Subject: Robot arm for unloading float glass

We run float-glass lines and want a six-axis industrial robot arm with a suction frame. It takes flat sheets off a roller conveyor and sets them nearly upright on racks. Our people do this with hoists today, and sheets and backs both suffer. We need 400 a year for our own plants and for two cell builders.

The arm must carry 210 kg, tool included, at 2.9 m from the base axis to the wrist centre. The load's centre may lie 240 mm ahead of the tool flange and 270 mm to one side. Sheets start at 2.6 x 1.0 m and weigh up to 120 kg. A sheet must stay up if one suction circuit fails or the air supply drops. It has to be set down within 1 mm of the same place each time.

The arm swings 185 degrees either way about its base and makes a loaded half turn in 3.5 s. If control is lost at full speed, load and reach, something mechanical must stop that swing.

The halls are at 10 to 55 °C, with glass dust and splash water, so we ask for IP65. Our plinths have eight M24 anchors, at ±382/±255 mm and ±255/±382 mm from the centre. Other tools must fit too, so the flange is ISO 9409-1-160-6-M10. Our cabinet holds the drives and gives 400 V, with one motor cable, one data cable and one 24 V cable for the tool; air is 6 bar. We move machines with a 1.5 t lift truck with 80 x 40 mm tines. Fitters must be able to re-zero any axis on site after changing a motor.

A heavy machine works will build it. It has only one long milling table and no machine for grinding gear teeth.

The designer's answer:

**What the load does to each joint**

The load is 210 × 9.81 = 2,060 N. I put the flange 240 mm beyond the wrist centre, so the load's centre lies 480 mm ahead of that centre and 270 mm aside, a lever of 551 mm. The bend and roll axes of the wrist must therefore hold 1.13 kN m, with about 0.04 more for the hand's own weight, and the flange axis 2,060 × 0.27 = 0.56 kN m.

For the reach I take 350 mm from base axis to shoulder, a 1,150 mm link and a 1,400 mm forearm, which make 2,900 mm. At the elbow the load alone gives 2,060 × 1.95 = 4.0 kN m, with the hand turned so that the 551 mm lie in line with the forearm. A wrist of about 95 kg adds 1.3, and with the forearm's own weight I expect 5.5 kN m. At the shoulder the load gives 2,060 × 3.10 = 6.4 kN m and the arm about as much again, 12.8 kN m in all.

Where the wrist motors sit decides whether the elbow copes. Three of them weigh 33.5 kg. On the wrist they would add 33.5 × 9.81 × 1.4 = 0.46 kN m, and I would lose the 0.1 kN m by which they balance the forearm from behind the elbow. That makes about 6.1 kN m against the 5.8 that the elbow's reducer bears. So they go behind the elbow and drive through three cardan shafts. A 45 x 1.5 steel tube, 1,067 mm between joints, whirls at about 6,600 rpm (π²/L² × radius of gyration 15.4 mm × 5,170 m/s); the fastest runs at 5,230.

**Holding up the shoulder**

A 36 N m servo through 267 to 1, at 80% efficiency, holds 7.7 kN m, well short of 12.8. One answer is a motor of some 60 N m, always hot. The other is a counterbalance. A coil spring that pulls 26 kN with the link upright and 35 kN at full reach, over 224 mm, stores about 15 kJ. At 700 MPa that takes nearly 80 kg of wire. I use an oil cylinder on two nitrogen accumulators instead. Its 56 mm bore and 35 mm rod leave 1,501 mm², so 235 bar pulls 35 kN. At full reach its lever about the shoulder is 194 mm, which takes off 6.8 kN m and leaves 6.0. If the gas is lost, the 75 N m motor brake still holds: 12,800 / 267 = 48 N m.

**Drives and gears**

Set-down within 1 mm rules out ordinary planetary boxes: 3 arcminutes of play is 2.5 mm at 2.9 m. I buy two-stage cycloidal reducers with their main bearings built in. The static margins are:

| Axis | Needed, kN m | Rated, kN m |
|---|---|---|
| Shoulder | 6.0 | 7.7 |
| Elbow | 5.5 | 5.8 |
| Wrist roll | 1.17 | 1.2 |
| Wrist bend | 1.17 | 1.4 |
| Flange | 0.56 | 0.8 |

The base axis carries no weight, only inertia. I reckon 4,300 kg m² at full reach, of which the load, with its 270 mm to the side, is 210 × 3.39² = 2,400. Its rated 7.4 kN m gives 1.7 rad/s², so a half turn with a top speed of 105°/s takes 1.7 + 1.1 = 2.8 s.

Each cardan shaft drives a 17 to 41 spur stage in an oil bath at the forearm's nose. Nested shafts lead on from there, and mitre gears turn the corners to the bend and flange axes. The mitre gears are bought with ground teeth. The eight spur gears are made in the works from 16MnCr5, hobbed and case-hardened; their seats are ground, their teeth can't be. The fastest pair, under the oval cover, runs at π × 0.122 × 36.2 = 13.9 m/s, so I expect noise there.

**Stopping a swing of more than one turn**

The swing covers 370 degrees, so a fixed peg in the base would block part of it. A dog under the turning ring instead pushes a drag stop along a curved track, whose ends stop it at 187 degrees. The loaded arm brings about 7.2 kJ. A rubber buffer whose force rises evenly over the same travel would peak at twice the mean force and throw the arm back. I put a soft steel crush tube, 50 mm across with a 3.5 mm wall, on each side of the drag stop. I estimate that it folds at 135 kN, which needs 7,200 / 135 = 53 mm. The tube is then replaced.

**Castings and the long table**

At 400 a year, patterns for sand casting pay and dies don't. Base, column, link arm and wrist body are ductile iron. The forearm and the swinging fork are A356 aluminium, as their weight hangs on the elbow or beyond it. The wrist body hangs there too, but iron makes its slim neck more than twice as stiff. Cores make the large pieces hollow, with walls of 12 to 14 mm. They need draft, 3 mm of stock on machined faces and flats to lie on. Link arm and forearm both need the long table, 800 castings a year; this is the bottleneck.

Most brackets and lids are laser-cut, and bent where needed. Pins, sleeves and most cylinder parts are turned.

Heat matters where steel sits in aluminium. The elbow pinion's 47 mm bearing seat opens about 0.02 mm more than the ring between 20 and 55 °C, so I press the ring in by 0.03, glue it as well and order C3 play.

**Holding the glass**

Ten 100 mm bellows cups stand on sprung stems with 25 mm of stroke, under a frame of slotted aluminium profile. They cover 2,280 x 900 mm. One vacuum source for all would drop the sheet when one cup tears, so five ejectors serve two cups each. At 450 N a cup, ten hold 4,500 N against 1,177 N of glass, and eight hold 3,600. The ejectors' check valves keep the vacuum if the air fails. Upright, the cups hold by friction: at 0.5 on dry glass that is 2,250 N, only 1.9 times the weight.

**Cables and the tool hose**

The base reducer is hollow, and the harness rises through an 88 mm bore. Of the 1,620 mm between the clamps in base and column, the lower part lies in a flat loop on an acetal sheet, which is fixed only at its middle so that it can grow. Spread evenly, 185 degrees would be 114°/m. The loop drags, so I allow up to 260, and choose no cable thicker than 7.5 mm. From the column a conduit leads through the hollow link to the forearm.

Shafts fill the wrist's neck, so the tool's air and 24 V run outside, in a hose held on both sides of each wrist axis.

**Building and servicing**

The base reducer, dog and foot go under the column first. Then come the base motor, the shoulder's reducer and motor, the link, the forearm with its elbow reducer, and the motors with their cardan shafts. The wrist is built on a bench and goes on with the gear case at its root closed and filled; the shafts' points stand out of the open nose, where the fitter can see them enter. Fork, counterbalance and harness follow. Each axis has a cartridge for a probe, whose pin drops into a V notch at zero.

**Check against the brief**

- Reach: 2,896 mm, since the link stops at 85 degrees; that is the 2.9 m asked to within 4 mm. Payload: not shown yet, as the elbow has only about 5% in hand and the wrist roll about 3%, on guessed weights. Wrist and forearm must be weighed; an axis over its rating needs a larger reducer.
- Load centre: to be checked by weighing the frame, whose weight and centre are still guesses. A 120 kg sheet of the smallest size is 18 mm thick, so its middle lies 314 mm ahead of the flange; with a 70 kg frame about 100 mm ahead the average is 235 mm, and the middle of the cups lies 110 mm to one side.
- Half turn: 2.8 s on paper. To be tested, as motor torque sags near top speed.
- Swing: met, ±185 degrees. Mechanical stop: missed, as a drive out of control may still push; with the drive cut, to be confirmed by a drop test; the 53 mm assume that the drive has been cut, they become 55 with the load's offset turned outward, and only 76 mm of the tube are free to fold, of which the folded wall itself fills about a quarter. A drive pushing with the motor's full 100 N m, which is 100 × 257 × 0.8 = 20.6 kN m, takes 71 of the 135 kN at 0.29 m, and the fold grows to 7,400 / 64 = 116 mm. With a quarter filled by the folded wall, 116 / 0.75 = 155 mm must be free, so each tube must grow by 79 mm and the track by some 16 degrees at each end. How a straight tube that long keeps in line with the dog's curved path has still to be worked out, and the drop test must show that it folds straight. The buffers of shoulder, elbow and wrist bend bear only the drives' peak torque, not a blow at full speed. The brief asks that of the base swing alone, but after such a blow the axis must be checked for cracks and its buffers renewed.
- Sheet size and a lost circuit: met with the sheet flat and the arm moving slowly. At 105°/s the swing pulls a 120 kg sheet outward with 120 × 1.83² × 2.9 = 1,170 N, and eight cups resist with about 0.5 × (3,600 − 1,177) = 1,210. Full-speed swings, and upright glass that is wet or has lost a circuit: missed, as the cups alone have too little in hand. Holding time without air: to be tested. Hooks on the frame, set to the sheet's size, must close under its edges before it is swung or tilted, stay shut without air, and open just short of the rack, where they would be caught behind the glass; for those last centimetres the cups hold alone. That stays open: the buyer must say whether the racks can leave room for closed hooks. They may weigh 210 − 120 − 70 = 20 kg at most, and the load's centre has to be worked out again, as have the hooks' reach, their drive and their lock.
- 1 mm set-down: missed over the halls' whole range, as the aluminium between elbow and wrist grows by 1,085 × 0.0000215 × 45 = 1.05 mm from 10 to 55 °C. The controller must correct for that, by a sensor in the forearm or a mark at the rack. At a steady temperature: to be tested.
- IP65: missed in part. Motors, gears, plugs and resolver box are meant to have it, but the orders for motors, plugs, ejectors and valve box must still name it; the cable way through base and column is open. Bare on the iron, the base's panel would let splash water in, so it sits on a 2 mm rubber gasket under eight screws, and its option plate is bedded in silicone. Three ways in have still to be worked out. The floor lies bare on the iron and needs a gasket too, and it leaves four openings of about 120 x 110 mm to the plinth, at the foot's corners. Eight of the bores for the base reducer's screws lead from the tine ways into the cable room. And a hood on the column must close the mouth of the cable tube round the harness. The rest of the column can stay open to cool its motors, as the parts in it are sealed themselves.
- 10 to 55 °C: to be tested. Servo ratings are usually for 40 °C, so the maker must confirm for 55 the 6,000 / (267 × 0.8) = 28 N m that the shoulder needs. At 55 °C the elbow pinion's bearing keeps only about 0.01 mm of its nominal 0.03 mm press fit, less than the bore's own tolerance, so the ring is glued in as well.
- Mass: my sum of the pieces is 1,285 kg, which is 65 over my budget of 1,220 but under the lift truck's 1,500. A truck's rating falls with the load's distance from its mast, so the folded arm's centre has to be worked out before I call this met.
- Anchors: met, eight 26 mm holes at the places asked. Cabinet cables: met, one socket each for motors, data and tool. Tines: met, about 95 x 40 mm are free. Re-zeroing: met, six cartridges for six axes. Flange: met in pattern, six M10 on 160 mm, but the model lacks the H7 of its 100 mm bore and pin hole.
- 400 a year: depends on the long table's hours, to be confirmed with the works.

Two more points are unsettled. Beyond 85 degrees of wrist bend the frame can meet the forearm, so the forearm must slope down at least 5 degrees when it picks a flat sheet, and the cell's program must keep to that, which the buyer has still to confirm. The controller limits the bend to 85 degrees while the frame is on. The tool hose flexes on about 60 mm at the ends of the ranges, tighter than it likes, so it is a wearing part. Its route, or the wrist's ranges with the frame on, must change until it keeps its maker's bending radius.

The model that follows doesn't yet have the hooks, the longer base stop, the rest of the cable way's seals, the flange's H7 and a tool hose that keeps its bending radius, and I won't release it without them.

design.py (build123d, millimetres) builds the pieces and their assembly, and ends with product, the parts list, where each made piece names the folder of its shop programs. Its other words: bodies: what moves as one, the first standing still; joins: how the copies of a body hold; joints: a tree, each at 0 in the pose drawn; holds_by: the pair that keeps a setting, or hand, or load; flexible: thin and springy; stops: copies that meet at the end of a range; loops: pins that close a linkage; couples: gears, screws, belts and cables; followers: pushed along until they touch; springs: their two ends; order: each copy with the way it comes from, and how far; show: about six seconds of the product at work; stands: false if it is held, hung or bolted down; mounted: what a wall, door or bench holds; pushed: stays until it is moved on; yearly: how many are made in a year; spec: the ratings, loads, sizes and flows of such a product; turn: leaves its place by turning; drives: what moves each axis; tools: tool points with their payload; harnesses: wires and cables with their ends, holds and runs, cut to length; tolerances: datums, sizes and fits that matter, by piece. Part 1 of 7:

FILE: design.py
"""Six-axis industrial robot arm, 210 kg at 2.9 m, with a suction frame for float glass.

Each link is drawn in its own frame: x forward, y to the robot's left, z up, with the link arm upright and the forearm level.
Turned outlines are corners (diameter, z); stepped bores are (diameter, floor), measured from their face.
"""
import contextlib
import functools
import math
from bisect import bisect
from itertools import accumulate
from types import SimpleNamespace as Sizes

from build123d import *


# ---------------------------------------------------------------- axes
SHOULDER_X, SHOULDER_Z, LINK, FOREARM, DROP, HAND = 350, 675, 1150, 1400, 41, 240
POSE = {"A1": 0, "A2": 49, "A3": -30, "A4": 0, "A5": 71, "A6": -6}
RANGE = {"A1": (-185, 185), "A2": (-50, 85), "A3": (-210, 65), "A4": (-350, 350), "A5": (-122.5, 122.5), "A6": (-350, 350)}
SPEED = {"A1": 105, "A2": 101, "A3": 107, "A4": 136, "A5": 129, "A6": 206}

# ---------------------------------------------------------------- shop standards
STOCK, DRAFT = 3, 0.03  # machining stock on castings; draft as a slope
SLIP, TIGHT, LEAD_IN = 0.04, 0.03, 0.8  # play of spigots, interference of press fits, chamfers
SNUG, SHRUNK = 0.015, 0.08  # interference of bearing rings and of parts put in cold
GROOVE = Sizes(cord=3, motor_cord=1.5, tube_cord=2.4, depth=5 / 6, width=4 / 3)  # O-rings; depth and width in cords: 17% squeeze, 71% fill
LID_SEAL = Sizes(cord=2, depth=1.6, width=2.5)
SQUEEZE = 0.4  # of a seal's jacket; its lip has three times as much
PITCH = {3: 0.5, 4: 0.7, 5: 0.8, 6: 1, 8: 1.25, 10: 1.5, 12: 1.75, 14: 1.5, 16: 2, 18: 1.5, 20: 1.5, 24: 1.5, 30: 1.5}
CLEAR = {3: 3.4, 4: 4.5, 5: 5.5, 6: 6.6, 8: 9, 10: 11, 12: 13.5, 16: 17.5}
HEAD = {3: (5.5, 2.5), 4: (7, 3), 5: (8.5, 4), 6: (10, 5), 8: (13, 6), 10: (16, 8), 12: (18, 10), 16: (24, 14)}  # ISO 4762: head, key
SPOT_FACE = Sizes(d=26, depth=2)
KEY, LOW_KEY = Sizes(width=5, height=5, seat=3, over=2.3), Sizes(width=8, height=5, seat=3.1, over=2.1)  # DIN 6885 B; the low form is for hollow shafts
# Two keys to a hub: a stop on the brake, 57 N m, presses their flanks with 160 MPa on a 15 mm shaft and 72 on a 35 mm one. The hollow shafts keep 3.9 of wall under them.
KEYS, KEY_LENGTH = {15: KEY, 35: LOW_KEY, 50: LOW_KEY}, 12
SPLINE, SMALL_SPLINE = Sizes(count=6, root=21, tip=25, width=5), Sizes(count=6, root=13, tip=16, width=3.5)  # ISO 14
SNAP_RINGS = {15: (14.4, 17.9, 1.2), 35: (34, 38.6, 1.5), 50: (49, 53.6, 1.5)}  # type SW: groove, outside, thickness; the groove is 0.1 wider

# ---------------------------------------------------------------- bought drives, insides
MAIN_MOTOR = Sizes(square=190, length=262, cap=120, flange=16, spigot=180, pcd=215, screw=12, shaft=24, out=24, end_screw=8, rotor=104, stack=(-150, -36), seams=(-30, -158, -215), socket=40)
WRIST_MOTOR = Sizes(square=126, length=236, cap=80, flange=12, spigot=110, pcd=145, screw=8, shaft=19, out=40, rotor=64, stack=(-135, -30), seams=(-30, -122, -180), socket=20)
A1_GEAR = Sizes(od=490, pilot=410, pcd=455, screws=18, screw=16, flange=81, back=30, nose=420, front=112, face=125, out=352, out_pcd=300, out_screws=18, out_screw=16, bore=140, crank=128, sun=156, ratio=257)
A1_RING = Sizes(od=544, height=58, edge=4, scallop=(52, 38), spigot=(400, 4))  # the pin ring of the A1 reducer; its scallops are that wide and high
A2_GEAR = Sizes(od=400, pilot=340, pcd=372, screws=24, screw=12, flange=36, back=60, nose=346, front=62, face=70, out=282, out_pcd=240, out_screws=18, out_screw=16, bore=30, crank=84, sun=29, ratio=267)
A3_GEAR = Sizes(od=344, pilot=286, pcd=317, screws=24, screw=12, flange=36, back=50, nose=292, front=58, face=65, out=228, out_pcd=190, out_screws=18, out_screw=16, bore=26, crank=69, sun=25, ratio=253)
CYCLOID = Sizes(pins=56, pin=8, throw=1.5, wheel=12, pilot_length=12, relief=16, wall=17, bearing=20, ring_z=-5.5, drain=10)
A4_GEAR = Sizes(od=198, pilot=162, pcd=184, screws=16, screw=8, flange=30, back=40, nose=166, front=48, face=54, out=146, out_pcd=132, out_screws=16, out_screw=8, bore=56, ratio=91)
A5_GEAR = Sizes(od=226, pilot=190, pcd=208, screws=16, screw=8, flange=20, back=22, nose=190, front=52, face=58, out=156, out_pcd=132, out_screws=12, out_screw=10, bore=42, ratio=99)
A6_GEAR = Sizes(od=208, pilot=164, pcd=188, screws=16, screw=8, flange=20, back=10, nose=172, front=37, face=45, out=148, out_pcd=124, out_screws=8, out_screw=10, bore=24, ratio=94)
A1_SEAT, A2_SEAT, A3_SEAT, A4_SEAT, A5_SEAT, A6_SEAT = 349, -70, -150, -315, 100, 165  # where each reducer's case bears
A1_MOTOR_X, A1_MOTOR_SEAT, A2_MOTOR_SEAT, A3_MOTOR_SEAT = -160, 435, 27, 96

# ---------------------------------------------------------------- base
BASE = Sizes(foot=830, corner=110, pad=222, relief=12, plate=30, wall=13, top=228, deck=190, anchor=26, washer=48, locator=20)
BASE_CONE = [(730, 29), (430, 195), (402, 204), (400, BASE.top + STOCK)]
FORK_HUMP = [(29, 95, 352, 340), (184, 104, 246, 308), (198, 114, 228, 294)]  # z, x0, x1, half length
FORK_WINDOW = [(118, 170), (232, 170), (276, 92), (176, 92), (138, 128)]  # a tine of 80 x 40 lies flat under its roof
TUNNEL_IRON = [(109, 181), (228, 181), (284, 92), (175, 92), (137, 128)]  # the walls lie round this, and so grow into the deck and the cone
TUNNEL = Sizes(wall=10, corner=12, half=345, access=34, clamp=(-222, 110), pad=4)  # for the tines; the harness is clamped under the rear one
ANCHORS = [(i * a, j * b) for a, b in ((382, 255), (255, 382)) for i in (1, -1) for j in (1, -1)]
LOCATORS = [(0, 390), (0, -390)]
BOX = Sizes(back=-370, half=175, top=318, ring=660, opening=(280, 220), middle=175, panel=(330, 270), gasket=2, sheet=4, lid_x=-290, lid=(156, 344), lid_ring=A1_RING.od + 14)
PANEL_SCREWS = [(u, v) for u in (-153, 153) for v in (-122, 0, 122)] + [(0, -122), (0, 122)]
LID_SCREWS = [(x, side * y) for x, y in ((-352, 56), (-350, 105), (-314, 155)) for side in (1, -1)]
FLOOR = Sizes(size=(430, 748), screws=[p for u in (-170, 170) for v in (-362, 362) for p in ((u, v), (v, 1.2 * u))])
GLIDE = Sizes(d=680, thick=2, washer=(6.4, 12, 1.6))  # the harness's loop slides on it as A1 turns
CABLE_TUBE = Sizes(od=100, bore=88, foot=96, collar=106, low=196, ring_z=205, high=436, flange=136, thick=10, pcd=122, screws=8)
# A1 turns more than once round, so the dog under its ring pushes a drag stop along a track in the base; the track's ends stop it at 187 degrees.
# At full speed, load and reach the arm brings 7.2 kJ. A crush tube on the drag stop folds under 135 kN and takes them in 53 mm, or 10.5 degrees.
# The first fold, 180 kN, gives 540 MPa in the dog's neck, 370 in the finger's, and 47 of its 64 kN in a screw of the keepers.
DOG = Sizes(thick=20, bore=424, half_angle=35, head=50, width=70, cant=10, blend=20, neck=9, buffer_x=294, buffer=(50, 10, 10), crown=3)
TRACK = Sizes(radius=282, width=44, top=206, depth=20, under=176, play=0.4, foot=11, travel=38, ledge=58)  # angles in degrees
KEEPER = Sizes(thick=12, span=88, slot=30, half_angle=37, screw=10, screw_span=64, screws=(-33, -27, -21, 21, 27, 33))  # closest where the foot's heel lifts
FINGER = Sizes(x=288, size=56, thick=52, cant=13, neck=(24, 80), seat=4)
CRUSH = Sizes(od=50, bore=43, length=88, floor=8, play=0.06, trigger=(70, 3, 0.5))  # the first fold starts at the trigger groove
GAUGE_BRACKET = Sizes(back=-366, front=-A1_RING.od / 2 - 5, width=80, thick=25, axis=15, slot=24, floor=6, sunk=8, screws=[(-350, -21), (-350, 21)], dowel=(6, 16), dowels=[(-350, -33), (-350, 33)])

# ---------------------------------------------------------------- rotating column; rows are x, bottom, top, left, right, fullness
CHEEK = [(-135, 395, 450, 150, 50, 3), (-60, 380, 565, 218, 62, 3), (30, 372, 700, 250, 66, 3.2), (130, 372, 808, 270, 66, 3.4), (245, 388, 862, 275, 64, 3.6),
         (350, 426, 879, 257, 62, 3.6), (450, 492, 852, 222, 60, 3.4), (510, 550, 800, 188, 56, 3.2), (542, 608, 742, 156, 50, 3), (553, 655, 695, 110, 40, 2.6)]
OUTRIGGER = [(-490, 560, 655, 70, 115, 4), (-440, 512, 680, 104, 126, 5), (-350, 447, 674, 138, 130, 5), (-245, 388, 674, 160, 132, 5), (-100, 384, 700, 172, 130, 5),
             (30, 386, 742, 176, 102, 5), (140, 410, 800, 150, 84, 4.5), (230, 470, 810, 100, 48, 4)]
COLUMN = Sizes(wall=14, hub=418, gear_room=402, mouth=(185, 152), mouth_shift=(-30, -8), mouth_tilt=20, well=(-272, 100, -104, 143), notch=(-25, -125), seal=120, flank=269, cored=130, web=12, fillers=[(-30, -72), (50, 70)])
TURRET = [(A1_RING.od, A1_SEAT - STOCK), (A1_RING.od, 366), (536, 380), (514, 398), (486, 418), (452, 440), (400, 460), (320, 472)]
TURRET_ROOF, TURRET_SIDE = [(400, 398), (390, 424), (340, 444), (280, 452)], [(-250, -170), (250, -59), (250, -250), (-250, -250)]  # cored out beside the outrigger
COLUMN_WINDOW = [(-55, 612), (-385, 602), (-170, 465)]
COLUMN_LUG = Sizes(angle=120, radius=300, width=90, z=366, thick=22)
BELLY_LUG = Sizes(x=-282, z=418, d=56, half=45)
PIVOT_X, PIVOT_Z, PIVOT_FACE, PIVOT_BOSS = -450, 605, -218, 140
BUFFER = Sizes(length=46, thick=32, height=40, floor=14, screw=8)
A2_STOP = Sizes(radius=235, lug=-58, width=44, buffers=(3, -154), seat=-105, reach=-114)
A3_STOP = Sizes(radius=212, lug=270, width=56, buffers=(-11, 46), seat=-156, reach=-164, web=(205, 38, 140))
A5_STOP = Sizes(x=-172, seat=48, d=25, height=12, throat=126)  # in the wrist's neck; the fork's nose meets them at 124 degrees

# ---------------------------------------------------------------- link arm; rows are z, rear, front, outer, inner, fullness
LINK_ROWS = [(-62, -180, 192, -318, -166, 4), (30, -203, 218, -338, -154, 4.5), (180, -182, 203, -345, -150, 4.5), (330, -158, 179, -345, -152, 4.5), (480, -140, 158, -345, -158, 4.5),
             (630, -128, 140, -344, -168, 4.5), (780, -125, 134, -342, -186, 4.5), (900, -129, 136, -340, -205, 4.5), (1020, -146, 149, -335, -217, 5), (1145, -166, 166, -326, -219, 5),
             (1316, -166, 166, -312, -219, 5)]
LINK_ARM = Sizes(parting=-255, wall=13, head=166, disc=400, disc_face=-190, recess=250, floor=-252, slot=(84, 968), hole=(44, -15, 745), ear=(-212, 178, 38), ear_hole=20, ear_out=20, crest=(0, 1318, 24), clamp_z=-48, reliefs=(196, 150))
ARCH = [(-150, -75), (-146, 0), (-112, 88), (0, 142), (112, 98), (168, 10), (176, -75)]  # raised to clear the screws
LOBE = Sizes(x=-200, radius=62, outer=-341, inner=-172, gap=56, sweep=(118, 290), angle=52)

# ---------------------------------------------------------------- forearm; rows as for the column
ARM_BACK, ARM_NOSE = -205, 960
ARM_ROWS = [(ARM_BACK - STOCK, -208, 152, 136, 136, 6), (-130, -206, 160, 132, 136, 5.5), (0, -194, 168, 124, 134, 4.5), (120, -184, 140, 114, 130, 3.8), (230, -174, 104, 104, 126, 3.2),
            (350, -164, 94, 104, 122, 2.9), (520, -156, 86, 107, 118, 2.6), (700, -152, 78, 111, 114, 2.2), (860, -151, 72, 110, 110, 2), (ARM_NOSE + STOCK, -148, 66, 107, 107, 2)]
KEEL = [(-150, -196, -92, 112, 100, 4), (0, -188, -70, 134, 116, 5), (150, -176, -62, 130, 118, 5), (300, -163, -76, 112, 108, 5), (440, -152, -98, 84, 80, 4), (560, -146, -122, 30, 30, 3)]
HUMP = [(232, -30, 50, 70, 30, 2.4), (258, -66, 88, 108, 56, 2.6), (300, -88, 110, 130, 76, 2.8), (370, -108, 114, 136, 84, 2.7), (500, -132, 101, 129, 84, 2.4), (660, -142, 86, 119, 80, 2.2),
        (780, -136, 70, 108, 70, 2), (850, -120, 50, 96, 60, 2)]
ARM = Sizes(wall=12, back_wall=24, nose_wall=38, channel=76, shaft_way=55, recess=256, pads=(-172, 208), pad=(32, 80), pad_top=185, pad_screws=46)
# The A3 pinion runs in a bearing next to its teeth, and behind the seal; its journal is larger than the teeth, so that they pass the lip.
# The bearing's ring is pressed in and glued, as the warm aluminium leaves little of the press fit; C3 play allows for the press.
A3_INPUT, A3_SEAL = Sizes(boss=72, wall=26, seat=18, way=42, journal=24, cone=5, cap=(14, 6)), (30, 52, 7)

# ---------------------------------------------------------------- wrist, about its centre
ROOT = Sizes(od=214, band=20, lid_od=200, spigot=10, spigot_d=168, lid=9, pilot=3, gap=0.3, wall=(68, 83), seal=165, tail=17, plug_z=95, plug_seat=97, drain=10, drain_pcd=146,
             dowel=6, dowel_play=2)  # from the forearm's nose
NECK_ROWS = [(-250, 56, 56, 2), (-200, 55, 56, 2.1), (-150, 52, 57, 2.7), (-95, 49, 57, 3.5), (-10, 48, 56, 4)]  # x, half height, half width, fullness
WRIST = Sizes(flange=162, flange_face=-243, collar=117, rim=4, head=120, side=58, disc=156, disc_from=46, core=76, eye=56, spigot=80, plug=(-150, 54), ear=24, pad_x=-188, pad=(64, 36))
FORK = Sizes(gap=63, dome=244, right=-120, nose=210, nose_from=143, bridge=34, floor=-92, lobes=(90, 62), plug_x=137)
DOME = Sizes(top=166, wall=10, pcd=174, screws=6, screw=5, seat=151)
COVER = Sizes(thick=18, edge=4, seat=7, seal=(66.5, 46.5), screws=[(x, s * z) for x, z in ((-66, 39), (0, 75), (75, 59), (139, 38)) for s in (1, -1)])
FLANGE = Sizes(od=200, pcd=160, screws=6, screw=10, bore=100, depth=10, pin=10, rim=4, grooves=(8, 17), groove=(2, 1))  # ISO 9409-1-160-6-M10

# ---------------------------------------------------------------- wrist drive train
MODULE, BACKLASH = 2, 0.12
# Each motor drives a plug-in cardan shaft, and this a spur stage in the oil bath of the wrist root.
STAGE = Sizes(pinion=17, wheel=41, width=12, pinion_width=14)
TRAIN = {"A4": Sizes(motor=(64, -85), angle=300, x=1014, hub=(56, 12, 14), bore=50, tail=1),
         "A5": Sizes(motor=(-64, -85), angle=240, x=996, hub=(47, 12, 13), bore=35, tail=1),
         "A6": Sizes(motor=(0, 84), angle=90, x=974, hub=(26, -3, 13), bore=15, tail=0)}
SHAFTS = {"A5": Sizes(bore=20, ends=(993, FOREARM - 34)), "A6": Sizes(bore=0, ends=(957, FOREARM - 14))}
# The cardan tubes whirl at 6,600 rpm and run to 5,250; the A6 shaft whirls at 11,800 and runs to 2,170.
CARDAN = Sizes(length=1067, tube=45, wall=1.5, joint=42, ball=28, neck=18, pin=10, lip=8, socket=62, stub=24, pilot=(26, 18, 4), float=3, plunger=10, play=0.08)
INPUT = Sizes(x=948, collar=28, spline=32, cap=(19, 6), end_play=0.3)  # the wrist's three pinions
PINION = Sizes(start=6, play=0.02, web=10)
BIG_BEVEL = Sizes(teeth=34, face=11, web=37, back=52, hub=50, bore=35)
SMALL_BEVEL = Sizes(teeth=22, face=9, web=17, back=30, hub=26, bore=15)
CROSS = Sizes(teeth=(61, 41), gear_from=105, width=12, hub=26, collar=20)
CROSS_X = MODULE * sum(CROSS.teeth) / 2
CARTRIDGE = Sizes(od=50, start=32, flange=74, thick=6, bore=28, pcd=62, screws=4, screw=6, ring_z=78)
SLEEVE = Sizes(od=68, seat=84, seat_length=36, flange=92, thick=5, bore=51, end=-54, seal_room=11)
BEARINGS = {"6002": (15, 32, 9), "6202": (15, 35, 11), "6905": (25, 42, 9), "6906": (30, 47, 9), "6907": (35, 55, 10), "6810": (50, 65, 7), "6820": (100, 125, 13), "SL04 5008": (40, 68, 38)}
NEEDLE, LARGE_NEEDLE = (15, 21, 12), (35, 42, 12)  # HK1512, HK3512
INPUT_SEAL, NECK_SEAL, FORK_SEAL, INNER_SEAL = (25, 35, 7), (35, 55, 7), (50, 62, 7), (15, 21, 3)
THRUST = (15, 28, 4)  # AXK1528 between two washers
SHIM, SHAFT_END = 2, 3  # laminated shims as delivered; what a shaft stands out of its gear

# ---------------------------------------------------------------- zeroing
# A probe screwed onto a cartridge pushes its pin onto the other link, where it drops into a notch as the axis passes zero.
GAUGE = Sizes(thread=8, sleeve=6.5, pin=3, body=14, room=20, gap=1, notch=1.5, notch_length=16, reach=(58, 23, 10))

# ---------------------------------------------------------------- counterbalance, along its axis from the rear pivot
# 175 bar with the link upright, 235 at full reach: 35 kN, which take 6.8 of the 12.8 kN m off A2.
BALANCER_Y = -260
CYLINDER = Sizes(od=70, bore=56, end=340, thread=(284, 323), pitch=2, nose=66, backed=1, ring_groove=(330, 333), eye=145, eye_width=76, eye_flat=61, head=96, head_from=300, head_floor=353, head_end=400, flat=41, port=348, vent=70, gland=(356, 364), seal_gap=0.1)
# The head seals on the barrel's nose, at any angle: it is screwed home, backed off by less than a turn until its flats lie square to the eye, and locked by the nut.
HEAD_NUT = Sizes(od=92, face=85, width=12, slot=(8, 3.5))  # DIN 981 KM14
ROD = Sizes(d=35, length=420, stud=24, studs=(29, 28), piston=30, eye=96, eye_width=38, eye_lip=(62, 3), shank=80, shank_width=44, pilot=(28, 9), ring_z=-4, flats=(30, 16))
PISTON = Sizes(groove=46, seal=(11, 19), pins=[(0, -19), (0, 19)], pin=(5, 5))  # two holes for a pin spanner
BLOCK = Sizes(start=328, length=45, width=50, height=112, corner=5, grip=30, spot=0.5, screw_x=361, screw_y=15, port_z=65, side_z=36)
ACCUMULATOR = Sizes(d=134, length=172, neck=24, thread=18)
BONDED_SEALS = {18: (18.7, 26, 1.5), 14: (14.7, 22, 1.5)}  # on spot faces, ISO 9974-1
PIN = Sizes(d=50, journal=40, depth=50, reach=141, cap=64, cap_thick=10, keeper=(31, 16, 48), keeper_thick=4, recess=5, recess_play=3)

# ---------------------------------------------------------------- cable ways and the resolver box
CLAMP = Sizes(pitch=60, length=76, width=30, foot=10, high=32, screw=6)
STANCE = Sizes(shoulder=(100, -50), elbow=(56, 15), outlet=(48, -15), wrist=(40, 5), fork=(40, -20))  # height and tilt of the swivel holders
BUNDLE, ARM_BUNDLE, BRANCHES, TRUNK, HOSE = 40, 31, 26, 47, 38  # the bare harness; the two conduits, gripped in their corrugations
CARRIER = Sizes(sheet=6, front=-32, back=-520, left=112, right=-140, neck=(-40, 40), drop=112)
BRACKET = Sizes(sheet=6, radius=10, width=60, leg=50, screws=32, screw_z=32, conduit_y=-362)
RESOLVER_BOX = Sizes(x=-335, y=-75, length=190, width=124, height=47, wall=6, floor=12, corner=5, lid=4, gland_thread=1.5, gland_pitch=22, gland_z=26, post=8)
BOARD = Sizes(length=158, width=66, thick=1.6, y=-21, holes=[(x, y) for x in (-74, 0, 74) for y in (-28, 12)])
SOCKETS = {"motor": (-114, 30), "data": (-55, -5), "air": (-55, -80), "tool": (-55, -42)}  # on the base's panel
BLANKS = [(42, -38), (88, -38), *((u, -80) for u in (-12, 31, 74, 117))]
OPTION = Sizes(at=(78, 52), size=(116, 112), window=(80, 80), screws=[(u, v) for u in (-50, 50) for v in (-48, 48)], blanks=[(u, v) for u in (-22, 22) for v in (-22, 22)])  # a plate for the user's sockets, bedded in silicone
EARTH = Sizes(panel=(0, -35), foot=(-392, 200), link=(-70, 10))  # M8 studs
BOOM = Sizes(sheet=8, width=76, waist=48, back=-200, bend=262, angle=9, reach=490, tab=(15, 80), socket=-115, anchor=150, outlet=460, swivel=15)
# The tool hose is held on both sides of each wrist axis. Its bow from the boom winds round the neck with A4; one turn of it behind the wrist opens and shuts with A5, as a clock spring does;
# and its loop over the frame winds round the nose with A6. The two brackets are on the far side of the wrist
NECK_BRACKET = Sizes(x=-146, width=40, foot=72, screws=(-178, -206), holder=(-40, 124), arm=[(-128, -20), (-90, -20), (-90, 30), (-45, 84), (-20, 84), (-20, 166), (-60, 166), (-116, 60), (-116, 20), (-128, 20)])
FORK_BRACKET = Sizes(x=-79, width=40, holder=120, screws=[(-10, 0), (10, 0)])
HOSE_SOCKET = Sizes(length=60, width=43, height=73)  # where the tool hose parts from the robot's cable set
TOOL_CLAMP_Y = -150  # on the front bearer, close to A6, so that the hose's loop can wind round the wrist

# ---------------------------------------------------------------- suction frame, from the flange face: x forward, z up
PROFILE = Sizes(grid=40, mouth=8.2, lip=4.5, room=20, depth=12.2, floor=9, core=6.8)  # slot 8
ADAPTER = Sizes(length=280, width=210, thick=15, corner=15, spigot=5, collar=(14, 3), screws=[(x, y) for x in (-120, 120) for y in (-90, -30, 30, 90)])
RAIL = Sizes(length=2240, x=-110, y=480, washer=(8.4, 21, 4))
BAR_LENGTH, BEARER_X, CROSSBAR_X, CUP_Y = 1000, (-140, 140), (-1150, -630, 640, 930), (-400, 400)  # depth
HOLDER = Sizes(reach=50, width=40, thick=10, thread=20)
STEM = Sizes(guide=146, d=14, stroke=25, top=42, sleeve=34, pot=68, nuts=((46, 86, 100), (41, 132, 146)), cup=100, cup_height=52, cup_z=-305)  # nuts: across flats, from, to
VALVE_BOX = Sizes(length=270, width=200, height=120, x=CROSSBAR_X[2], y=280)
SHELF = Sizes(width=80, thick=10, y=250, foot=6, screw=6)  # a flat bar under the crossbars; the valves stand on it in one low row
EJECTOR = Sizes(length=96, width=50, height=68, coil=(17, 36, 24), screws=[(0, 32), (0, -32)], x=(-1010, -505, 0, 290), outer_y=150)
RESERVOIR = Sizes(d=76, length=150, z=43, screws=[(84, 0), (-84, 0)], x=(-750, -295))
AIR_FILTER = Sizes(length=60, width=50, height=58, screws=[(22, 32), (-22, -32)], x=425)
CUP_FILTER = Sizes(neck=4, head=36, height=28, bowl=40)
FITTING = Sizes(thread=14, screwed=8, flats=19, hose=10, bore=7, length=23, grip=15, elbow=16, sleeve=(5.4, 6.4))  # push-in, M14 x 1.5
DIAL = Sizes(d=36, thread=10, length=26)
ARCH_LEAN = 30  # of the elbow under the lower hose arch, in degrees
PORT = Sizes(d=16, length=12, bore=12, insert=8, depth=10, z=30)  # M12 sockets and the valve box's outlets


# ================================================================ flowing bodies
def section(x, y0, y1, z0, z1, n, mid, slope, side):
    """The outline across X at x: y0 to y1 wide at height mid, z0 to z1 high. n: 2 an ellipse, 3 full, 6 nearly square; (above, below) if they differ. Both halves lean in from mid by slope, the draft."""
    y, half, edges = (y0 + y1) / 2, (y1 - y0) / 2, []
    for high, power in zip((z1 - mid, z0 - mid), n if isinstance(n, tuple) else (n, n)):
        if abs(high) < 1e-6:
            edges.append(Edge.make_line((x, y1, mid), (x, y0, mid)))
            continue
        lean = min(slope * abs(high), 0.6 * half)
        turns = [k * math.pi / 400 for k in range(401)]
        rise = [abs(math.sin(t)) ** (2 / power) if 0 < k < 400 else 0 for k, t in enumerate(turns)]
        fine = [(x, y + (half - lean * r) * math.copysign(abs(math.cos(t)) ** (2 / power), math.cos(t)), mid + high * r) for t, r in zip(turns, rise)]
        run = [0, *accumulate(math.dist(a, b) for a, b in zip(fine, fine[1:]))]
        spots = [(bisect(run, s := run[-1] * k / 12) - 1, s) for k in range(1, 12)]
        points = [fine[0], *(Vector(fine[i]) + (Vector(fine[i + 1]) - fine[i]) * ((s - run[i]) / (run[i + 1] - run[i])) for i, s in spots), fine[-1]]
        ways = [Vector(0, -lean, way * high).normalized() * (run[-1] / 12) for way in (1, -1)]
        edges.append(Edge.make_spline(points, ways, parameters=list(range(13)), scale=False))
    return Wire([edges[side < 0], Edge.make_line((x, y0, mid), (x, y1, mid))] if side else edges)


def rounded(s, depth, how):
    """Rows that close the end s over depth: a "dome", a barrel about "y" or "z" (which narrows at its tip, for draft), or "flat" with an edge of that radius."""
    x, y0, y1, z0, z1, n, mid = s
    y, out = (y0 + y1) / 2, []
    for f in (0.12, 0.2, 0.3, 0.4, 0.5, 0.6, 0.7, 0.8, 0.87, 0.93, 0.97, 0.99, 1):
        fy, fz = {"dome": (f, f), "y": (1, f), "z": (f, 1 - (1 - f) ** 4 * 1.3), "flat": (1, 1)}[how]
        edge = abs(depth) * (1 - f) * (how == "flat")
        out.append((x + depth * (1 - math.sqrt(1 - f * f)), y + (y0 - y) * fy + edge, y + (y1 - y) * fy - edge, mid + (z0 - mid) * fz + edge, mid + (z1 - mid) * fz - edge, n, mid))
    return out


def even(rows):
    """Rows at even steps, on curves that pass through the given ones and never overshoot them: a loft through uneven sections bulges."""
    flat = [(*r[:5], *(r[5] if isinstance(r[5], tuple) else (r[5], r[5])), r[6]) for r in rows]
    steps = [math.hypot(b[0] - a[0], max(abs(v - u) for u, v in zip(a[1:5], b[1:5]))) for a, b in zip(flat, flat[1:])]
    rates = [[(v - u) / h for u, v in zip(a, b)] for a, b, h in zip(flat, flat[1:], steps)]
    slopes = [rates[0], *([2 * p * q / (p + q) if p * q > 0 else 0 for p, q in zip(a, b)] for a, b in zip(rates, rates[1:])), rates[-1]]
    out, count = [], min(max(round(sum(steps) / 15), 20), 40)
    for i in range(count):
        s, k = i * sum(steps) / (count - 1), 0
        while k < len(steps) - 1 and s > steps[k]:
            s, k = s - steps[k], k + 1
        t, h = s / steps[k], steps[k]
        r = [(1 + 2 * t) * (1 - t) ** 2 * a + t * (1 - t) ** 2 * h * p + t * t * (3 - 2 * t) * b + t * t * (t - 1) * h * q for a, b, p, q in zip(flat[k], flat[k + 1], slopes[k], slopes[k + 1])]
        out.append((*r[:5], (r[5], r[6]), r[7]))
    return out


def laid(rows, wall, start, end, past):
    rows = [(*r[:5], r[5] if len(r) > 5 else 2.5, r[6] if len(r) > 6 else (r[3] + r[4]) / 2) for r in rows]
    if wall:
        slope = lambda k, i: (rows[min(k + 1, len(rows) - 1)][i] - rows[max(k - 1, 0)][i]) / (rows[min(k + 1, len(rows) - 1)][0] - rows[max(k - 1, 0)][0])
        rows = [(r[0], *(r[i] + wall * math.hypot(1, slope(k, i)) * (1 if i % 2 else -1) for i in range(1, 5)), *r[5:]) for k, r in enumerate(rows)]
    for way, how in ((1, start), (-1, end)):
        first, rest = (rows[0], rows[1:]) if way > 0 else (rows[-1], rows[-2::-1])
        first = (first[0] + way * (wall if how else -past * bool(wall)), *first[1:])
        rows = ((rounded(first, way * max(how[0] - wall, 1), how[1]) if how else [first]) + rest)[::way]
    return even(rows)


def body(rows, wall=0.0, start=None, end=None, side=0, past=1.0, draft=1.5, at=Plane.XY):
    """A smooth solid along X through rows (x, y0, y1, z0, z1, n, mid); n and mid may be left off; mid = z0 (a flat bottom) is for solid bodies with square or dome ends only.
    start, end: (depth, "dome", "y", "z" or "flat") closes that end inside the first or last x, round or with an edge radius, and the next row lies further in than depth; None cuts it square and leaves it open.
    With wall: the room inside, which runs past an open end. side: 1 or -1 gives only what lies above or below mid; a room then reaches 1 past it, so that a half shell is the one less the other. at: where X, Y and Z lie."""
    rows = [(*r[:6], r[6] - side * bool(wall)) for r in laid(rows, wall, start, end, past)]
    near = [(rows[max(k - 1, 0)], rows[min(k + 1, len(rows) - 1)]) for k in range(len(rows))]
    steep = [min(math.hypot(1, max(abs(b[1] - a[1]), abs(b[2] - a[2])) / (b[0] - a[0])), 4) for a, b in near]
    return Solid.make_loft([at * section(*r, math.tan(math.radians(draft)) * s, side) for r, s in zip(rows, steep)])


# ================================================================ planes and features
def facing(normal, across):
    return lambda x=0, y=0, z=0: Plane((x, y, z), x_dir=across, z_dir=normal)


up, down = facing((0, 0, 1), (1, 0, 0)), facing((0, 0, -1), (1, 0, 0))
left, right = facing((0, 1, 0), (1, 0, 0)), facing((0, -1, 0), (1, 0, 0))
front, back = facing((1, 0, 0), (0, 1, 0)), facing((-1, 0, 0), (0, -1, 0))


def polar(radius, angle, about=(0, 0)):
    return about[0] + radius * math.cos(math.radians(angle)), about[1] + radius * math.sin(math.radians(angle))


def bolt_circle(pcd, count, start=None):
    """Evenly spaced points; unless start is given they straddle the x axis."""
    return [polar(pcd / 2, (180 / count if start is None else start) + 360 * k / count) for k in range(count)]


def turned(outline, on=Plane.XY):
    """A solid of revolution about the plane's normal."""
    with BuildPart() as piece:
        with BuildSketch(Plane(on.origin, x_dir=on.x_dir, z_dir=-on.y_dir)):
            with BuildLine():
                Polyline([(d / 2, z) for d, z in outline], close=True)
            make_face()
        revolve(axis=Axis(on.origin, on.z_dir))
    return piece.part


def boss(outline, on=Plane.XY):
    """A turned outline, filled to its axis."""
    return turned([(0, outline[0][1]), *outline, (0, outline[-1][1])], on)


def rod(d, z0, z1, on=Plane.XY):
    return Solid.make_cylinder(d / 2, abs(z1 - z0), on.offset(min(z0, z1)))


def ring(bore, od, z0, z1, on=Plane.XY):
    return turned([(bore, z0), (od, z0), (od, z1), (bore, z1)], on)


def drafted_boss(d, z0, z1, on):
    """A cast boss, d across on the parting plane, that narrows toward z0 and z1."""
    return boss([(d - 2 * DRAFT * abs(z), z) for z in sorted({z0, 0, z1})], on)


def tapered(on, levels, radius):
    """A cast pad through rounded rectangles (z, u, v, length, width), the corner radius given."""
    with BuildPart() as piece:
        for z, u, v, length, width in levels:
            with BuildSketch(on.offset(z)), Locations((u, v)):
                RectangleRounded(length, width, radius)
        loft(ruled=True)
    return piece.part


def drafted_pad(on, length, width, z0, z1, radius=8):
    """A cast pad, largest on the parting plane."""
    return tapered(on, [(z, 0, 0, length - 2 * DRAFT * abs(z), width - 2 * DRAFT * abs(z)) for z in sorted({z0, 0, z1})], radius)


def prism(on, corners, z0, z1, radius=0):
    with BuildPart() as piece:
        with BuildSketch(on.offset(z0)) as sketch:
            with BuildLine():
                Polyline(corners, close=True)
            make_face()
            if radius:
                fillet(sketch.vertices(), radius)
        extrude(amount=z1 - z0, dir=on.z_dir)
    return piece.part


def oval(r0, r1, distance):
    """The outline round two circles, the second that far along x."""
    turn = math.degrees(math.acos((r0 - r1) / distance))
    with BuildSketch() as sketch:
        with BuildLine():
            a = ThreePointArc(polar(r0, turn), (-r0, 0), polar(r0, -turn))
            b = ThreePointArc(polar(r1, -turn, (distance, 0)), (distance + r1, 0), polar(r1, turn, (distance, 0)))
            Line(a @ 1, b @ 0)
            Line(b @ 1, a @ 0)
        make_face()
    return sketch.sketch


def shifted(on, point, angle=0):
    """The plane moved to a point of its own and turned about its normal."""
    return Plane(on.location * Pos(*point) * Rot(0, 0, angle))


def spun(on, angle):
    return shifted(on, (0, 0), angle)


def flipped(on):
    return Plane(on.origin, x_dir=on.x_dir, z_dir=-on.z_dir)


def join(*solids):
    for solid in solids:
        add(solid, clean=False)


GATHERED = []


def cut(*solids):
    if GATHERED:
        GATHERED[-1] += solids
    else:
        add(list(solids), mode=Mode.SUBTRACT, clean=False)


@contextlib.contextmanager
def machining():
    """The cuts inside are taken off a casting together."""
    GATHERED.append([])
    yield
    cut(*GATHERED.pop())


def pattern_cut(tool, on, points):
    cut(*(on.location * Pos(*p) * tool for p in points))


def stepped(on, steps, above=8, chamfered=1):
    """A face and the bores in it, largest first; the step or steps numbered chamfered get a lead-in."""
    outline, top = [], above
    for k, (d, floor) in enumerate(steps):
        outline += [(d + 2 * LEAD_IN, top), (d, top - LEAD_IN), (d, floor)] if k in (chamfered if isinstance(chamfered, tuple) else (chamfered,)) else [(d, top), (d, floor)]
        top = floor
    cut(boss(outline, on))


def drilled(on, points, d, depth, above=0):
    pattern_cut(rod(d, -depth, above), on, points)


def tapped(on, points, m, depth, above=0, spare=3):
    """Blind threads: the tap drill goes some spare pitches deeper and ends in its point."""
    core, floor = round(m - PITCH[m] + 0.01, 1), -depth - spare * PITCH[m]
    pattern_cut(turned([(0, above), (m, above), (m, -depth), (core, -depth), (core, floor), (0, floor - 0.3 * core)]), on, points)


def dowel_holes(on, points, d, depth):
    pattern_cut(turned([(0, 0), (d, 0), (d, -depth), (0, -depth - 0.3 * d)]), on, points)


def lead_in(on, d):
    """The chamfer at the mouth of a bore."""
    cut(boss([(d + 2 * LEAD_IN, 0), (d - 2 * LEAD_IN, -2 * LEAD_IN)], on))


def rim_groove(d, z, cord=GROOVE.cord):
    """For an O-ring round a spigot."""
    cut(ring(d - 2 * GROOVE.depth * cord, d + 1, z - GROOVE.width * cord / 2, z + GROOVE.width * cord / 2))


def snap_groove(d, z, side):
    """For the snap ring on that side of a hub's face at z."""
    groove, _, thick = SNAP_RINGS[d]
    cut(ring(groove, d + 1, z, z + side * (thick + 0.1)))


def spline(z0, z1, play=0, size=SPLINE):
    tip_play = math.copysign(0.2, play) if play else 0
    with BuildPart() as shape:
        with BuildSketch(up(z=z0)):
            Circle((size.root + play) / 2)
            with PolarLocations(size.tip / 4, size.count):
                Rectangle(size.tip / 2 + 1, size.width + play)
            Circle(size.tip / 2 + tip_play, mode=Mode.INTERSECT)
        extrude(amount=z1 - z0)
    return shape.part


def keyways(bore, z0, z1):
    reach, half = bore / 2 + KEYS[bore].over, KEYS[bore].width / 2
    cut(prism(up(), [(-reach, -half), (reach, -half), (reach, half), (-reach, half)], z0, z1))


def key_floors(shaft, z):
    """The floors of two opposite keyseats in a shaft along z; x runs along the shaft."""
    return [Plane((side * (shaft / 2 - KEYS[shaft].seat), 0, z), x_dir=(0, 0, 1), z_dir=(side, 0, 0)) for side in (1, -1)]


def key_pair(shaft, z):
    return [floor.location * make_key(KEYS[shaft]) for floor in key_floors(shaft, z)]


def keyseats(shaft, z, side):
    """They run out of the shaft's end on that side; with side 0 they are closed."""
    with BuildPart(mode=Mode.PRIVATE) as seats:
        with BuildSketch(*key_floors(shaft, z + side * KEY_LENGTH / 2)):
            SlotCenterToCenter((1 + abs(side)) * KEY_LENGTH, KEYS[shaft].width)
        extrude(amount=KEYS[shaft].height)
    cut(seats.part)


def plug_hole(on, depth):
    """For a screw plug M18 x 1.5, below its spot face."""
    stepped(on, [(SPOT_FACE.d, 0), (18, -15), (16.5, -depth)], chamfered=None)


def gauge(face, radius, angle, reach):
    return Sizes(face=face, radius=radius, angle=angle, at=polar(radius, angle), reach=GAUGE.reach[reach])


# the notched face, in the frame of the link that holds the cartridge; where the pin meets it; which cartridge
GAUGES = {"A1": gauge(back(-A1_RING.od / 2, 0, BOX.top + GAUGE_BRACKET.axis), 0, 0, 1), "A2": gauge(right(y=A2_SEAT - A2_GEAR.front), 163, -130, 0),
          "A3": gauge(right(0, A3_SEAT - A3_GEAR.front, LINK), 138, -135, 0), "A4": gauge(front(A4_SEAT + A4_GEAR.front), 78, 180, 1),
          "A5": gauge(left(y=A5_SEAT + A5_GEAR.flange + A5_GEAR.back), 68, 180, 2), "A6": gauge(front(A6_SEAT + A6_GEAR.face - FLANGE.rim), 94, 112.5, 0)}


def gauge_seat(axis):
    g = GAUGES[axis]
    spot = shifted(g.face, g.at)
    return (flipped(spot) if axis == "A6" else spot).offset(g.reach + GAUGE.gap)


def gauge_hole(axis, sunk=0, on=None):
    steps = [(GAUGE.room, 0)] * bool(sunk) + [(GAUGE.thread, -9), (6.8, -GAUGES[axis].reach)]
    stepped(on or gauge_seat(axis), steps, above=sunk, chamfered=None)


def zero_notch(on, length=GAUGE.notch_length):
    """A V along the plane's x."""
    n, half = GAUGE.notch, length / 2
    cut(prism(Plane(on.origin, x_dir=on.y_dir, z_dir=on.x_dir), [(0, -n), (2 * n, n), (-2 * n, n)], -half, half))


def face_notch(axis, face):
    zero_notch(shifted(face, GAUGES[axis].at, GAUGES[axis].angle))


def arc_slot(radius, half_angle, width):
    """About the origin, toward -x."""
    with BuildSketch() as sketch:
        SlotArc(Edge.make_three_point_arc(polar(radius, 180 - half_angle), (-radius, 0), polar(radius, 180 + half_angle)), width)
    return sketch.sketch


def sector(inner, outer, half_angle):
    """Of a ring about the origin, toward -x."""
    with BuildSketch() as sketch:
        with BuildLine():
            arcs = [ThreePointArc(polar(r, 180 - half_angle), (-r, 0), polar(r, 180 + half_angle), mode=Mode.PRIVATE) for r in (inner, outer)]
            add(arcs)
            for k in (0, 1):
                Line(arcs[0] @ k, arcs[1] @ k)
        make_face()
    return sketch.sketch


def side_loft(rows, wall=0, past=1):
    """A body parted on the robot's middle plane."""
    return body([(x, z0, z1, -to_left, to_right, n, 0) for x, z0, z1, to_left, to_right, n in rows], wall, past=past, at=Plane.XZ)


# ================================================================ base
BASE_TOP, BASE_UNDER, PANEL_FACE, LID_FACE = up(z=BASE.top), down(z=BASE.relief), back(BOX.back, 0, BOX.middle), up(z=BOX.top)
BASE_STEPS = [(420, 0), (A1_GEAR.out, A1_SEAT - A1_GEAR.face - BASE.top), (CABLE_TUBE.foot, BASE.deck - BASE.top - 2)]
PANEL_SEAT = PANEL_FACE.offset(-BOX.gasket)  # the milled face under the panel's gasket
PANEL_CUT = (20, 380, BOX.panel[1] + 44)  # height of its middle, width, height
TRACK_FACE, TRACK_SCREWS = up(z=TRACK.top), [polar(TRACK.radius + side * KEEPER.screw_span / 2, 180 + a) for side in (-1, 1) for a in KEEPER.screws]
TUBE_SEAT, TUBE_SCREWS = up(z=A1_SEAT - A1_GEAR.face), bolt_circle(CABLE_TUBE.pcd, CABLE_TUBE.screws)
CLAMP_SCREWS = [(-CLAMP.pitch / 2, 0), (CLAMP.pitch / 2, 0)]
BASE_CLAMP_PAD = spun(down(*TUNNEL.clamp, FORK_WINDOW[2][1] - TUNNEL.wall - TUNNEL.pad), 90)


def fork_humps(wall=0):
    rows = FORK_HUMP if not wall else [(-10, *FORK_HUMP[0][1:]), *FORK_HUMP[:2]]
    return [tapered(up(), [(z, side * (x0 + x1) / 2, 0, x1 - x0 - 2.4 * wall, 2 * (half - wall)) for z, x0, x1, half in rows], 32 - wall) for side in (1, -1)]


def connector_box(wall=0):
    """The box at the back of the base, hollowed where the A1 ring and its dog turn."""
    x0, x1, top = BOX.back - STOCK + 1.8 * wall, -170, BOX.middle + BOX.opening[1] / 2 - 20 if wall else BOX.top + STOCK
    low, lean = (-10, 0) if wall else (BASE.plate - 1, DRAFT * BOX.top * 0.7)
    floor = [(BOX.ring + 2 * wall, TRACK.under if wall else TRACK.top - STOCK)]
    with BuildPart() as box:
        add(tapered(up(), [(low, (x0 + x1) / 2, 0, x1 - x0 + 2 * lean, 2 * (BOX.half - 1.6 * wall + lean)), (top, (x0 + x1) / 2, 0, x1 - x0, 2 * (BOX.half - 1.6 * wall))], 8))
        cut(boss([*floor, (BOX.ring + 2 * wall + 6, BOX.top + 10)]))
    return box.part


def fork_tunnels(wall=0):
    """The two ways for a lift truck's tines; with wall, the iron round them."""
    with BuildPart() as tunnels:
        with BuildSketch(right()) as sketch:
            Polygon(*(TUNNEL_IRON if wall else FORK_WINDOW)[::-1], align=None)
            fillet(sketch.vertices(), TUNNEL.corner)
            if wall:
                offset(amount=wall)
        extrude(amount=TUNNEL.half, both=True)
        mirror(about=Plane.YZ)
    return tunnels.solids()


def track_ledge():
    """The iron round the track, which runs out of the box onto the rear fork hump."""
    inner, outer, top = TRACK.radius - KEEPER.span / 2 - 2, TRACK.radius + KEEPER.span / 2 - 1, TRACK.top + STOCK
    with BuildPart() as ledge:
        for z, grow in ((BASE.plate - 2, 4), (top, 0)):
            with BuildSketch(up(z=z)):
                add(sector(inner - grow, outer + grow, TRACK.ledge + grow / 4))
        loft(ruled=True)
    return ledge.part


def track_outline():
    return arc_slot(TRACK.radius, TRACK.foot + TRACK.travel, TRACK.width)


@functools.cache
def base_skin():
    half, corner = BASE.foot / 2, BASE.foot / 2 - BASE.corner
    with BuildPart() as skin:
        with BuildSketch(up(z=BASE.relief)) as foot:
            Rectangle(BASE.foot, BASE.foot)
            chamfer(foot.vertices(), BASE.corner)
        extrude(amount=BASE.plate - BASE.relief, taper=3)
        with BuildSketch(down(z=BASE.relief)), PolarLocations(0, 4):
            Polygon((BASE.pad, BASE.pad), (half, BASE.pad), (half, corner), (corner, half), (BASE.pad, half), align=None)
        extrude(amount=BASE.relief + STOCK, taper=3)
        join(boss(BASE_CONE), *fork_humps(), connector_box(), track_ledge())
    return skin.part


@functools.cache
def base_room():
    foot, shoulder = BASE_CONE[0][0] - 3 * BASE.wall, BASE_CONE[1][0] - 2.4 * BASE.wall
    with BuildPart() as room:
        join(boss([(foot, -10), (foot, BASE.plate - 1), (shoulder, BASE.deck), (CABLE_TUBE.foot - 2 * STOCK, BASE.deck), (CABLE_TUBE.foot - 2 * STOCK, BASE.top + 10)]))
        join(*fork_humps(BASE.wall), connector_box(BASE.wall))
        cut(*fork_tunnels(TUNNEL.wall), tapered(BASE_CLAMP_PAD, [(-TUNNEL.pad - 1, 0, 0, CLAMP.length + 10, CLAMP.width + 10), (0, 0, 0, CLAMP.length + 4, CLAMP.width + 4)], 4))
        join(*fork_tunnels(), tapered(PANEL_FACE, [(z, 0, 0, *BOX.opening) for z in (-25, 12)], 20))
        join(*(rod(TUNNEL.access, BASE.plate, BASE.deck, up(x, y)) for x, y in bolt_circle(A1_GEAR.out_pcd, A1_GEAR.out_screws) if abs(x) > TUNNEL_IRON[0][0] - TUNNEL.access / 2))
    return room.part


def make_base():
    with BuildPart() as base:
        join(base_skin())
        cut(base_room(), rod(1200, -10, 0))
        with machining():
            cut(tapered(PANEL_SEAT, [(z, 0, *PANEL_CUT) for z in (0, 15)], 1), rod(1000, 0, 10, LID_FACE), ring(BASE_STEPS[0][0], BOX.ring - 6, 0, 10, TRACK_FACE))
            cut(extrude(TRACK_FACE * track_outline(), amount=TRACK.depth, dir=(0, 0, -1), mode=Mode.PRIVATE))
            stepped(BASE_TOP, BASE_STEPS, chamfered=(1, 2))
            drilled(BASE_UNDER, FLOOR.screws, 6, BASE.plate - BASE.relief)
            screws = bolt_circle(A1_GEAR.out_pcd, A1_GEAR.out_screws)
            drilled(BASE_TOP, screws, CLEAR[16], 45)
            drilled(down(z=BASE.deck), screws, SPOT_FACE.d, SPOT_FACE.depth, above=5)
            drilled(up(z=BASE.plate), ANCHORS, BASE.anchor, BASE.plate)
            drilled(up(z=BASE.plate), ANCHORS, BASE.washer, SPOT_FACE.depth, above=10)
            drilled(up(z=BASE.plate), LOCATORS, BASE.locator, BASE.plate)
            drilled(up(z=BASE.plate), [EARTH.foot], 8, BASE.plate - BASE.relief)
            tapped(PANEL_SEAT, PANEL_SCREWS, 6, 12)
            tapped(LID_FACE, LID_SCREWS + GAUGE_BRACKET.screws, 6, 12)
            dowel_holes(LID_FACE, GAUGE_BRACKET.dowels, GAUGE_BRACKET.dowel[0], GAUGE_BRACKET.dowel[1] / 2 + 1)
            tapped(TRACK_FACE, TRACK_SCREWS, KEEPER.screw, 20, spare=2)
            tapped(TUBE_SEAT, TUBE_SCREWS, 6, 12)
            drilled(BASE_CLAMP_PAD, CLAMP_SCREWS, CLAMP.screw, TUNNEL.wall + TUNNEL.pad)
    return base.part


# ================================================================ rotating column
A1_FACE, A2_FACE, PIVOT_SEAT = down(z=A1_SEAT), right(SHOULDER_X, A2_SEAT, SHOULDER_Z), right(PIVOT_X, PIVOT_FACE, PIVOT_Z)
A1_MOTOR_FACE, A2_MOTOR_FACE = up(A1_MOTOR_X, 0, A1_MOTOR_SEAT), left(SHOULDER_X, A2_MOTOR_SEAT, SHOULDER_Z)
A1_STEPS = [(A1_RING.od + 8, 0), (A1_GEAR.pilot, -14)]
A2_STEPS = [(416, 0), (A2_GEAR.pilot, -14)]
MOTOR_SCREWS = bolt_circle(MAIN_MOTOR.pcd, 4)
MOTOR_SPOT, MOTOR_SQUARE, MOTOR_CORNER = 248, 196, 31.5  # round and square spot faces under a main motor's flange
MOTOR_STEPS, MOTOR_ROOM, PIVOT_STEPS = [(MOTOR_SPOT, 0), (MAIN_MOTOR.spigot, 1 - COLUMN.web)], STOCK + 1, [(PIVOT_BOSS + 10, 0), (PIN.d, -PIN.depth)]
COLUMN_TOP = up(SHOULDER_X, 20, 877)  # a flat to stand on while the underside is milled
CARRIER_PAD = up(-335, 0, 700)
CARRIER_SCREWS = [(u, v) for u in (-25, 25) for v in (10, 55)]
BRACKET_PADS = [right(-385, -136, 500), right(-20, -A1_RING.od / 2 - 7, 378)]
BRACKET_SCREWS = [(-BRACKET.screws / 2, 0), (BRACKET.screws / 2, 0)]
A1_OIL = [up(*point, A1_MOTOR_SEAT) for point in COLUMN.fillers]  # filler and vent in the roof: the oil stands over the first stage
WEB_HOLES = bolt_circle(COLUMN.cored + 16, 16)  # inside the motors' O-rings; the casting is bolted down by them for milling
WEBS = [(A1_MOTOR_FACE.offset(-COLUMN.web), [(u, v) for u, v in WEB_HOLES if u > -20]), (A2_MOTOR_FACE.offset(-COLUMN.web), WEB_HOLES)]
TUBE_SEAL_SEAT, TUBE_SEAL_DEPTH = down(z=COLUMN.gear_room), 16


def buffer_places(stop):
    """Each buffer, and the cast lug that backs it on the side away from the blow."""
    return [(polar(stop.radius, a), a, side) for a, side in zip(stop.buffers, (1, -1))]


def buffer_lugs(on, stop):
    lugs = []
    for point, angle, side in buffer_places(stop):
        at, grow = shifted(on, point, angle), -2 * DRAFT * stop.seat
        lugs.append(drafted_pad(shifted(at, (-14, 4 * side)), BUFFER.length + 28 + grow, BUFFER.thick + 8 + grow, -12, -stop.seat))
        lugs.append(drafted_pad(shifted(at, (0, side * (BUFFER.thick / 2 + 18))), BUFFER.length - 2 + grow, 34 + grow, -8, BUFFER.height - stop.seat - 2))
    return lugs


def reducer_pocket(on, gear):
    """As cast: stock on the pilot, room round the case behind it."""
    return boss([(gear.pilot - 2 * STOCK - 5, -gear.back - 4), (gear.pilot - 2 * STOCK, STOCK + 1), (gear.pilot - 2 * STOCK + 2, 40)], on)

@functools.cache
def column_skin():
    hub = right(SHOULDER_X, 0, SHOULDER_Z)
    with BuildPart() as skin:
        join(side_loft(CHEEK), side_loft(OUTRIGGER), boss(TURRET, shifted(up(), (0, 0), 90)))
        join(boss([(COLUMN.hub - 50, -24), (COLUMN.hub, 0), (COLUMN.hub - 8, STOCK - A2_SEAT)], shifted(hub, (0, 0), 200)))
        join(boss([(PIVOT_BOSS - 50, -92), (PIVOT_BOSS - 8, -70), (PIVOT_BOSS + 4, 0), (PIVOT_BOSS - 10, STOCK - PIVOT_FACE)], right(PIVOT_X, 0, PIVOT_Z)))
        cut(boss([(A2_STEPS[0][0] - 2, STOCK), (A2_STEPS[0][0] + 6, 50)], A2_FACE))
        join(*buffer_lugs(hub, A2_STOP))
        cut(boss([(A2_STEPS[0][0] - 4, STOCK), (A2_STEPS[0][0], 50)], A2_FACE), reducer_pocket(A2_FACE, A2_GEAR))
        x, y = polar(COLUMN_LUG.radius, COLUMN_LUG.angle)
        join(tapered(left(x + 20, 0, COLUMN_LUG.z), [(150, 0, 0, COLUMN_LUG.width + 40, COLUMN_LUG.thick + 10), (y + 20, 0, 0, COLUMN_LUG.width - 30, COLUMN_LUG.thick)], 8))
        cut(rod(1800, 0, 20, left(0, COLUMN.flank, SHOULDER_Z)))  # a flat to lie on while it is milled
        join(drafted_pad(right(CARRIER_PAD.origin.X, 0, CARRIER_PAD.origin.Z - 18), 90, 46, -72, 72))
        join(drafted_boss(BELLY_LUG.d, -BELLY_LUG.half, BELLY_LUG.half, right(BELLY_LUG.x, 0, BELLY_LUG.z)))
        join(*(drafted_pad(right(on.origin.X, 0, on.origin.Z), 76, 48, -10, STOCK - on.origin.Y) for on in BRACKET_PADS))
    return skin.part


def column_openings():
    """The shoulder motor's oval mouth, the well of the A1 motor and the side window."""
    with BuildPart() as mouth:
        for y, grow in ((90, 0), (320, 8)):
            with BuildSketch(right(SHOULDER_X, y, SHOULDER_Z)), Locations(COLUMN.mouth_shift):
                Ellipse(COLUMN.mouth[0] + grow, COLUMN.mouth[1] + grow, rotation=COLUMN.mouth_tilt)
        loft()
    x0, x1, y0, y1 = COLUMN.well
    well = tapered(left((x0 + x1) / 2, 0, 740), [(y, 0, 0, x1 - x0 - 2 * DRAFT * abs(y), 280 - 2 * DRAFT * abs(y)) for y in (y0, 0, y1)], 10)
    x0, y0 = COLUMN.notch
    notch = tapered(left((x0 + x1) / 2, 0, 740), [(y, 0, 0, x1 - x0 - 2 * DRAFT * abs(y) + 2, 282 - 2 * DRAFT * abs(y)) for y in (y0, 0)], 10)
    with BuildPart() as window:
        for y, grow in ((110, 0), (260, 5)):
            with BuildSketch(right(y=y)) as sketch:
                Polygon(*COLUMN_WINDOW, align=None)
                fillet(sketch.vertices(), 22)
                offset(amount=grow + 1)
        loft()
    return [mouth.part, well, notch, window.part]


def motor_core(on):
    return boss([(COLUMN.cored, -35), (COLUMN.cored, -COLUMN.web), (MAIN_MOTOR.spigot - 2 * STOCK, -COLUMN.web), (MAIN_MOTOR.spigot - 2 * STOCK, 10)], on)


def column_gear_room():
    with BuildPart() as room:
        add(boss(TURRET_ROOF, shifted(up(), (0, 0), 90)))
        add(prism(up(), TURRET_SIDE, A1_SEAT, SHOULDER_Z), mode=Mode.INTERSECT)
        join(rod(A1_GEAR.pilot - 2 * STOCK, A1_SEAT - 10, COLUMN.gear_room))
        join(motor_core(A1_MOTOR_FACE), rod(CABLE_TUBE.od + 8, A1_SEAT, A1_MOTOR_SEAT + 10))
    return room.part
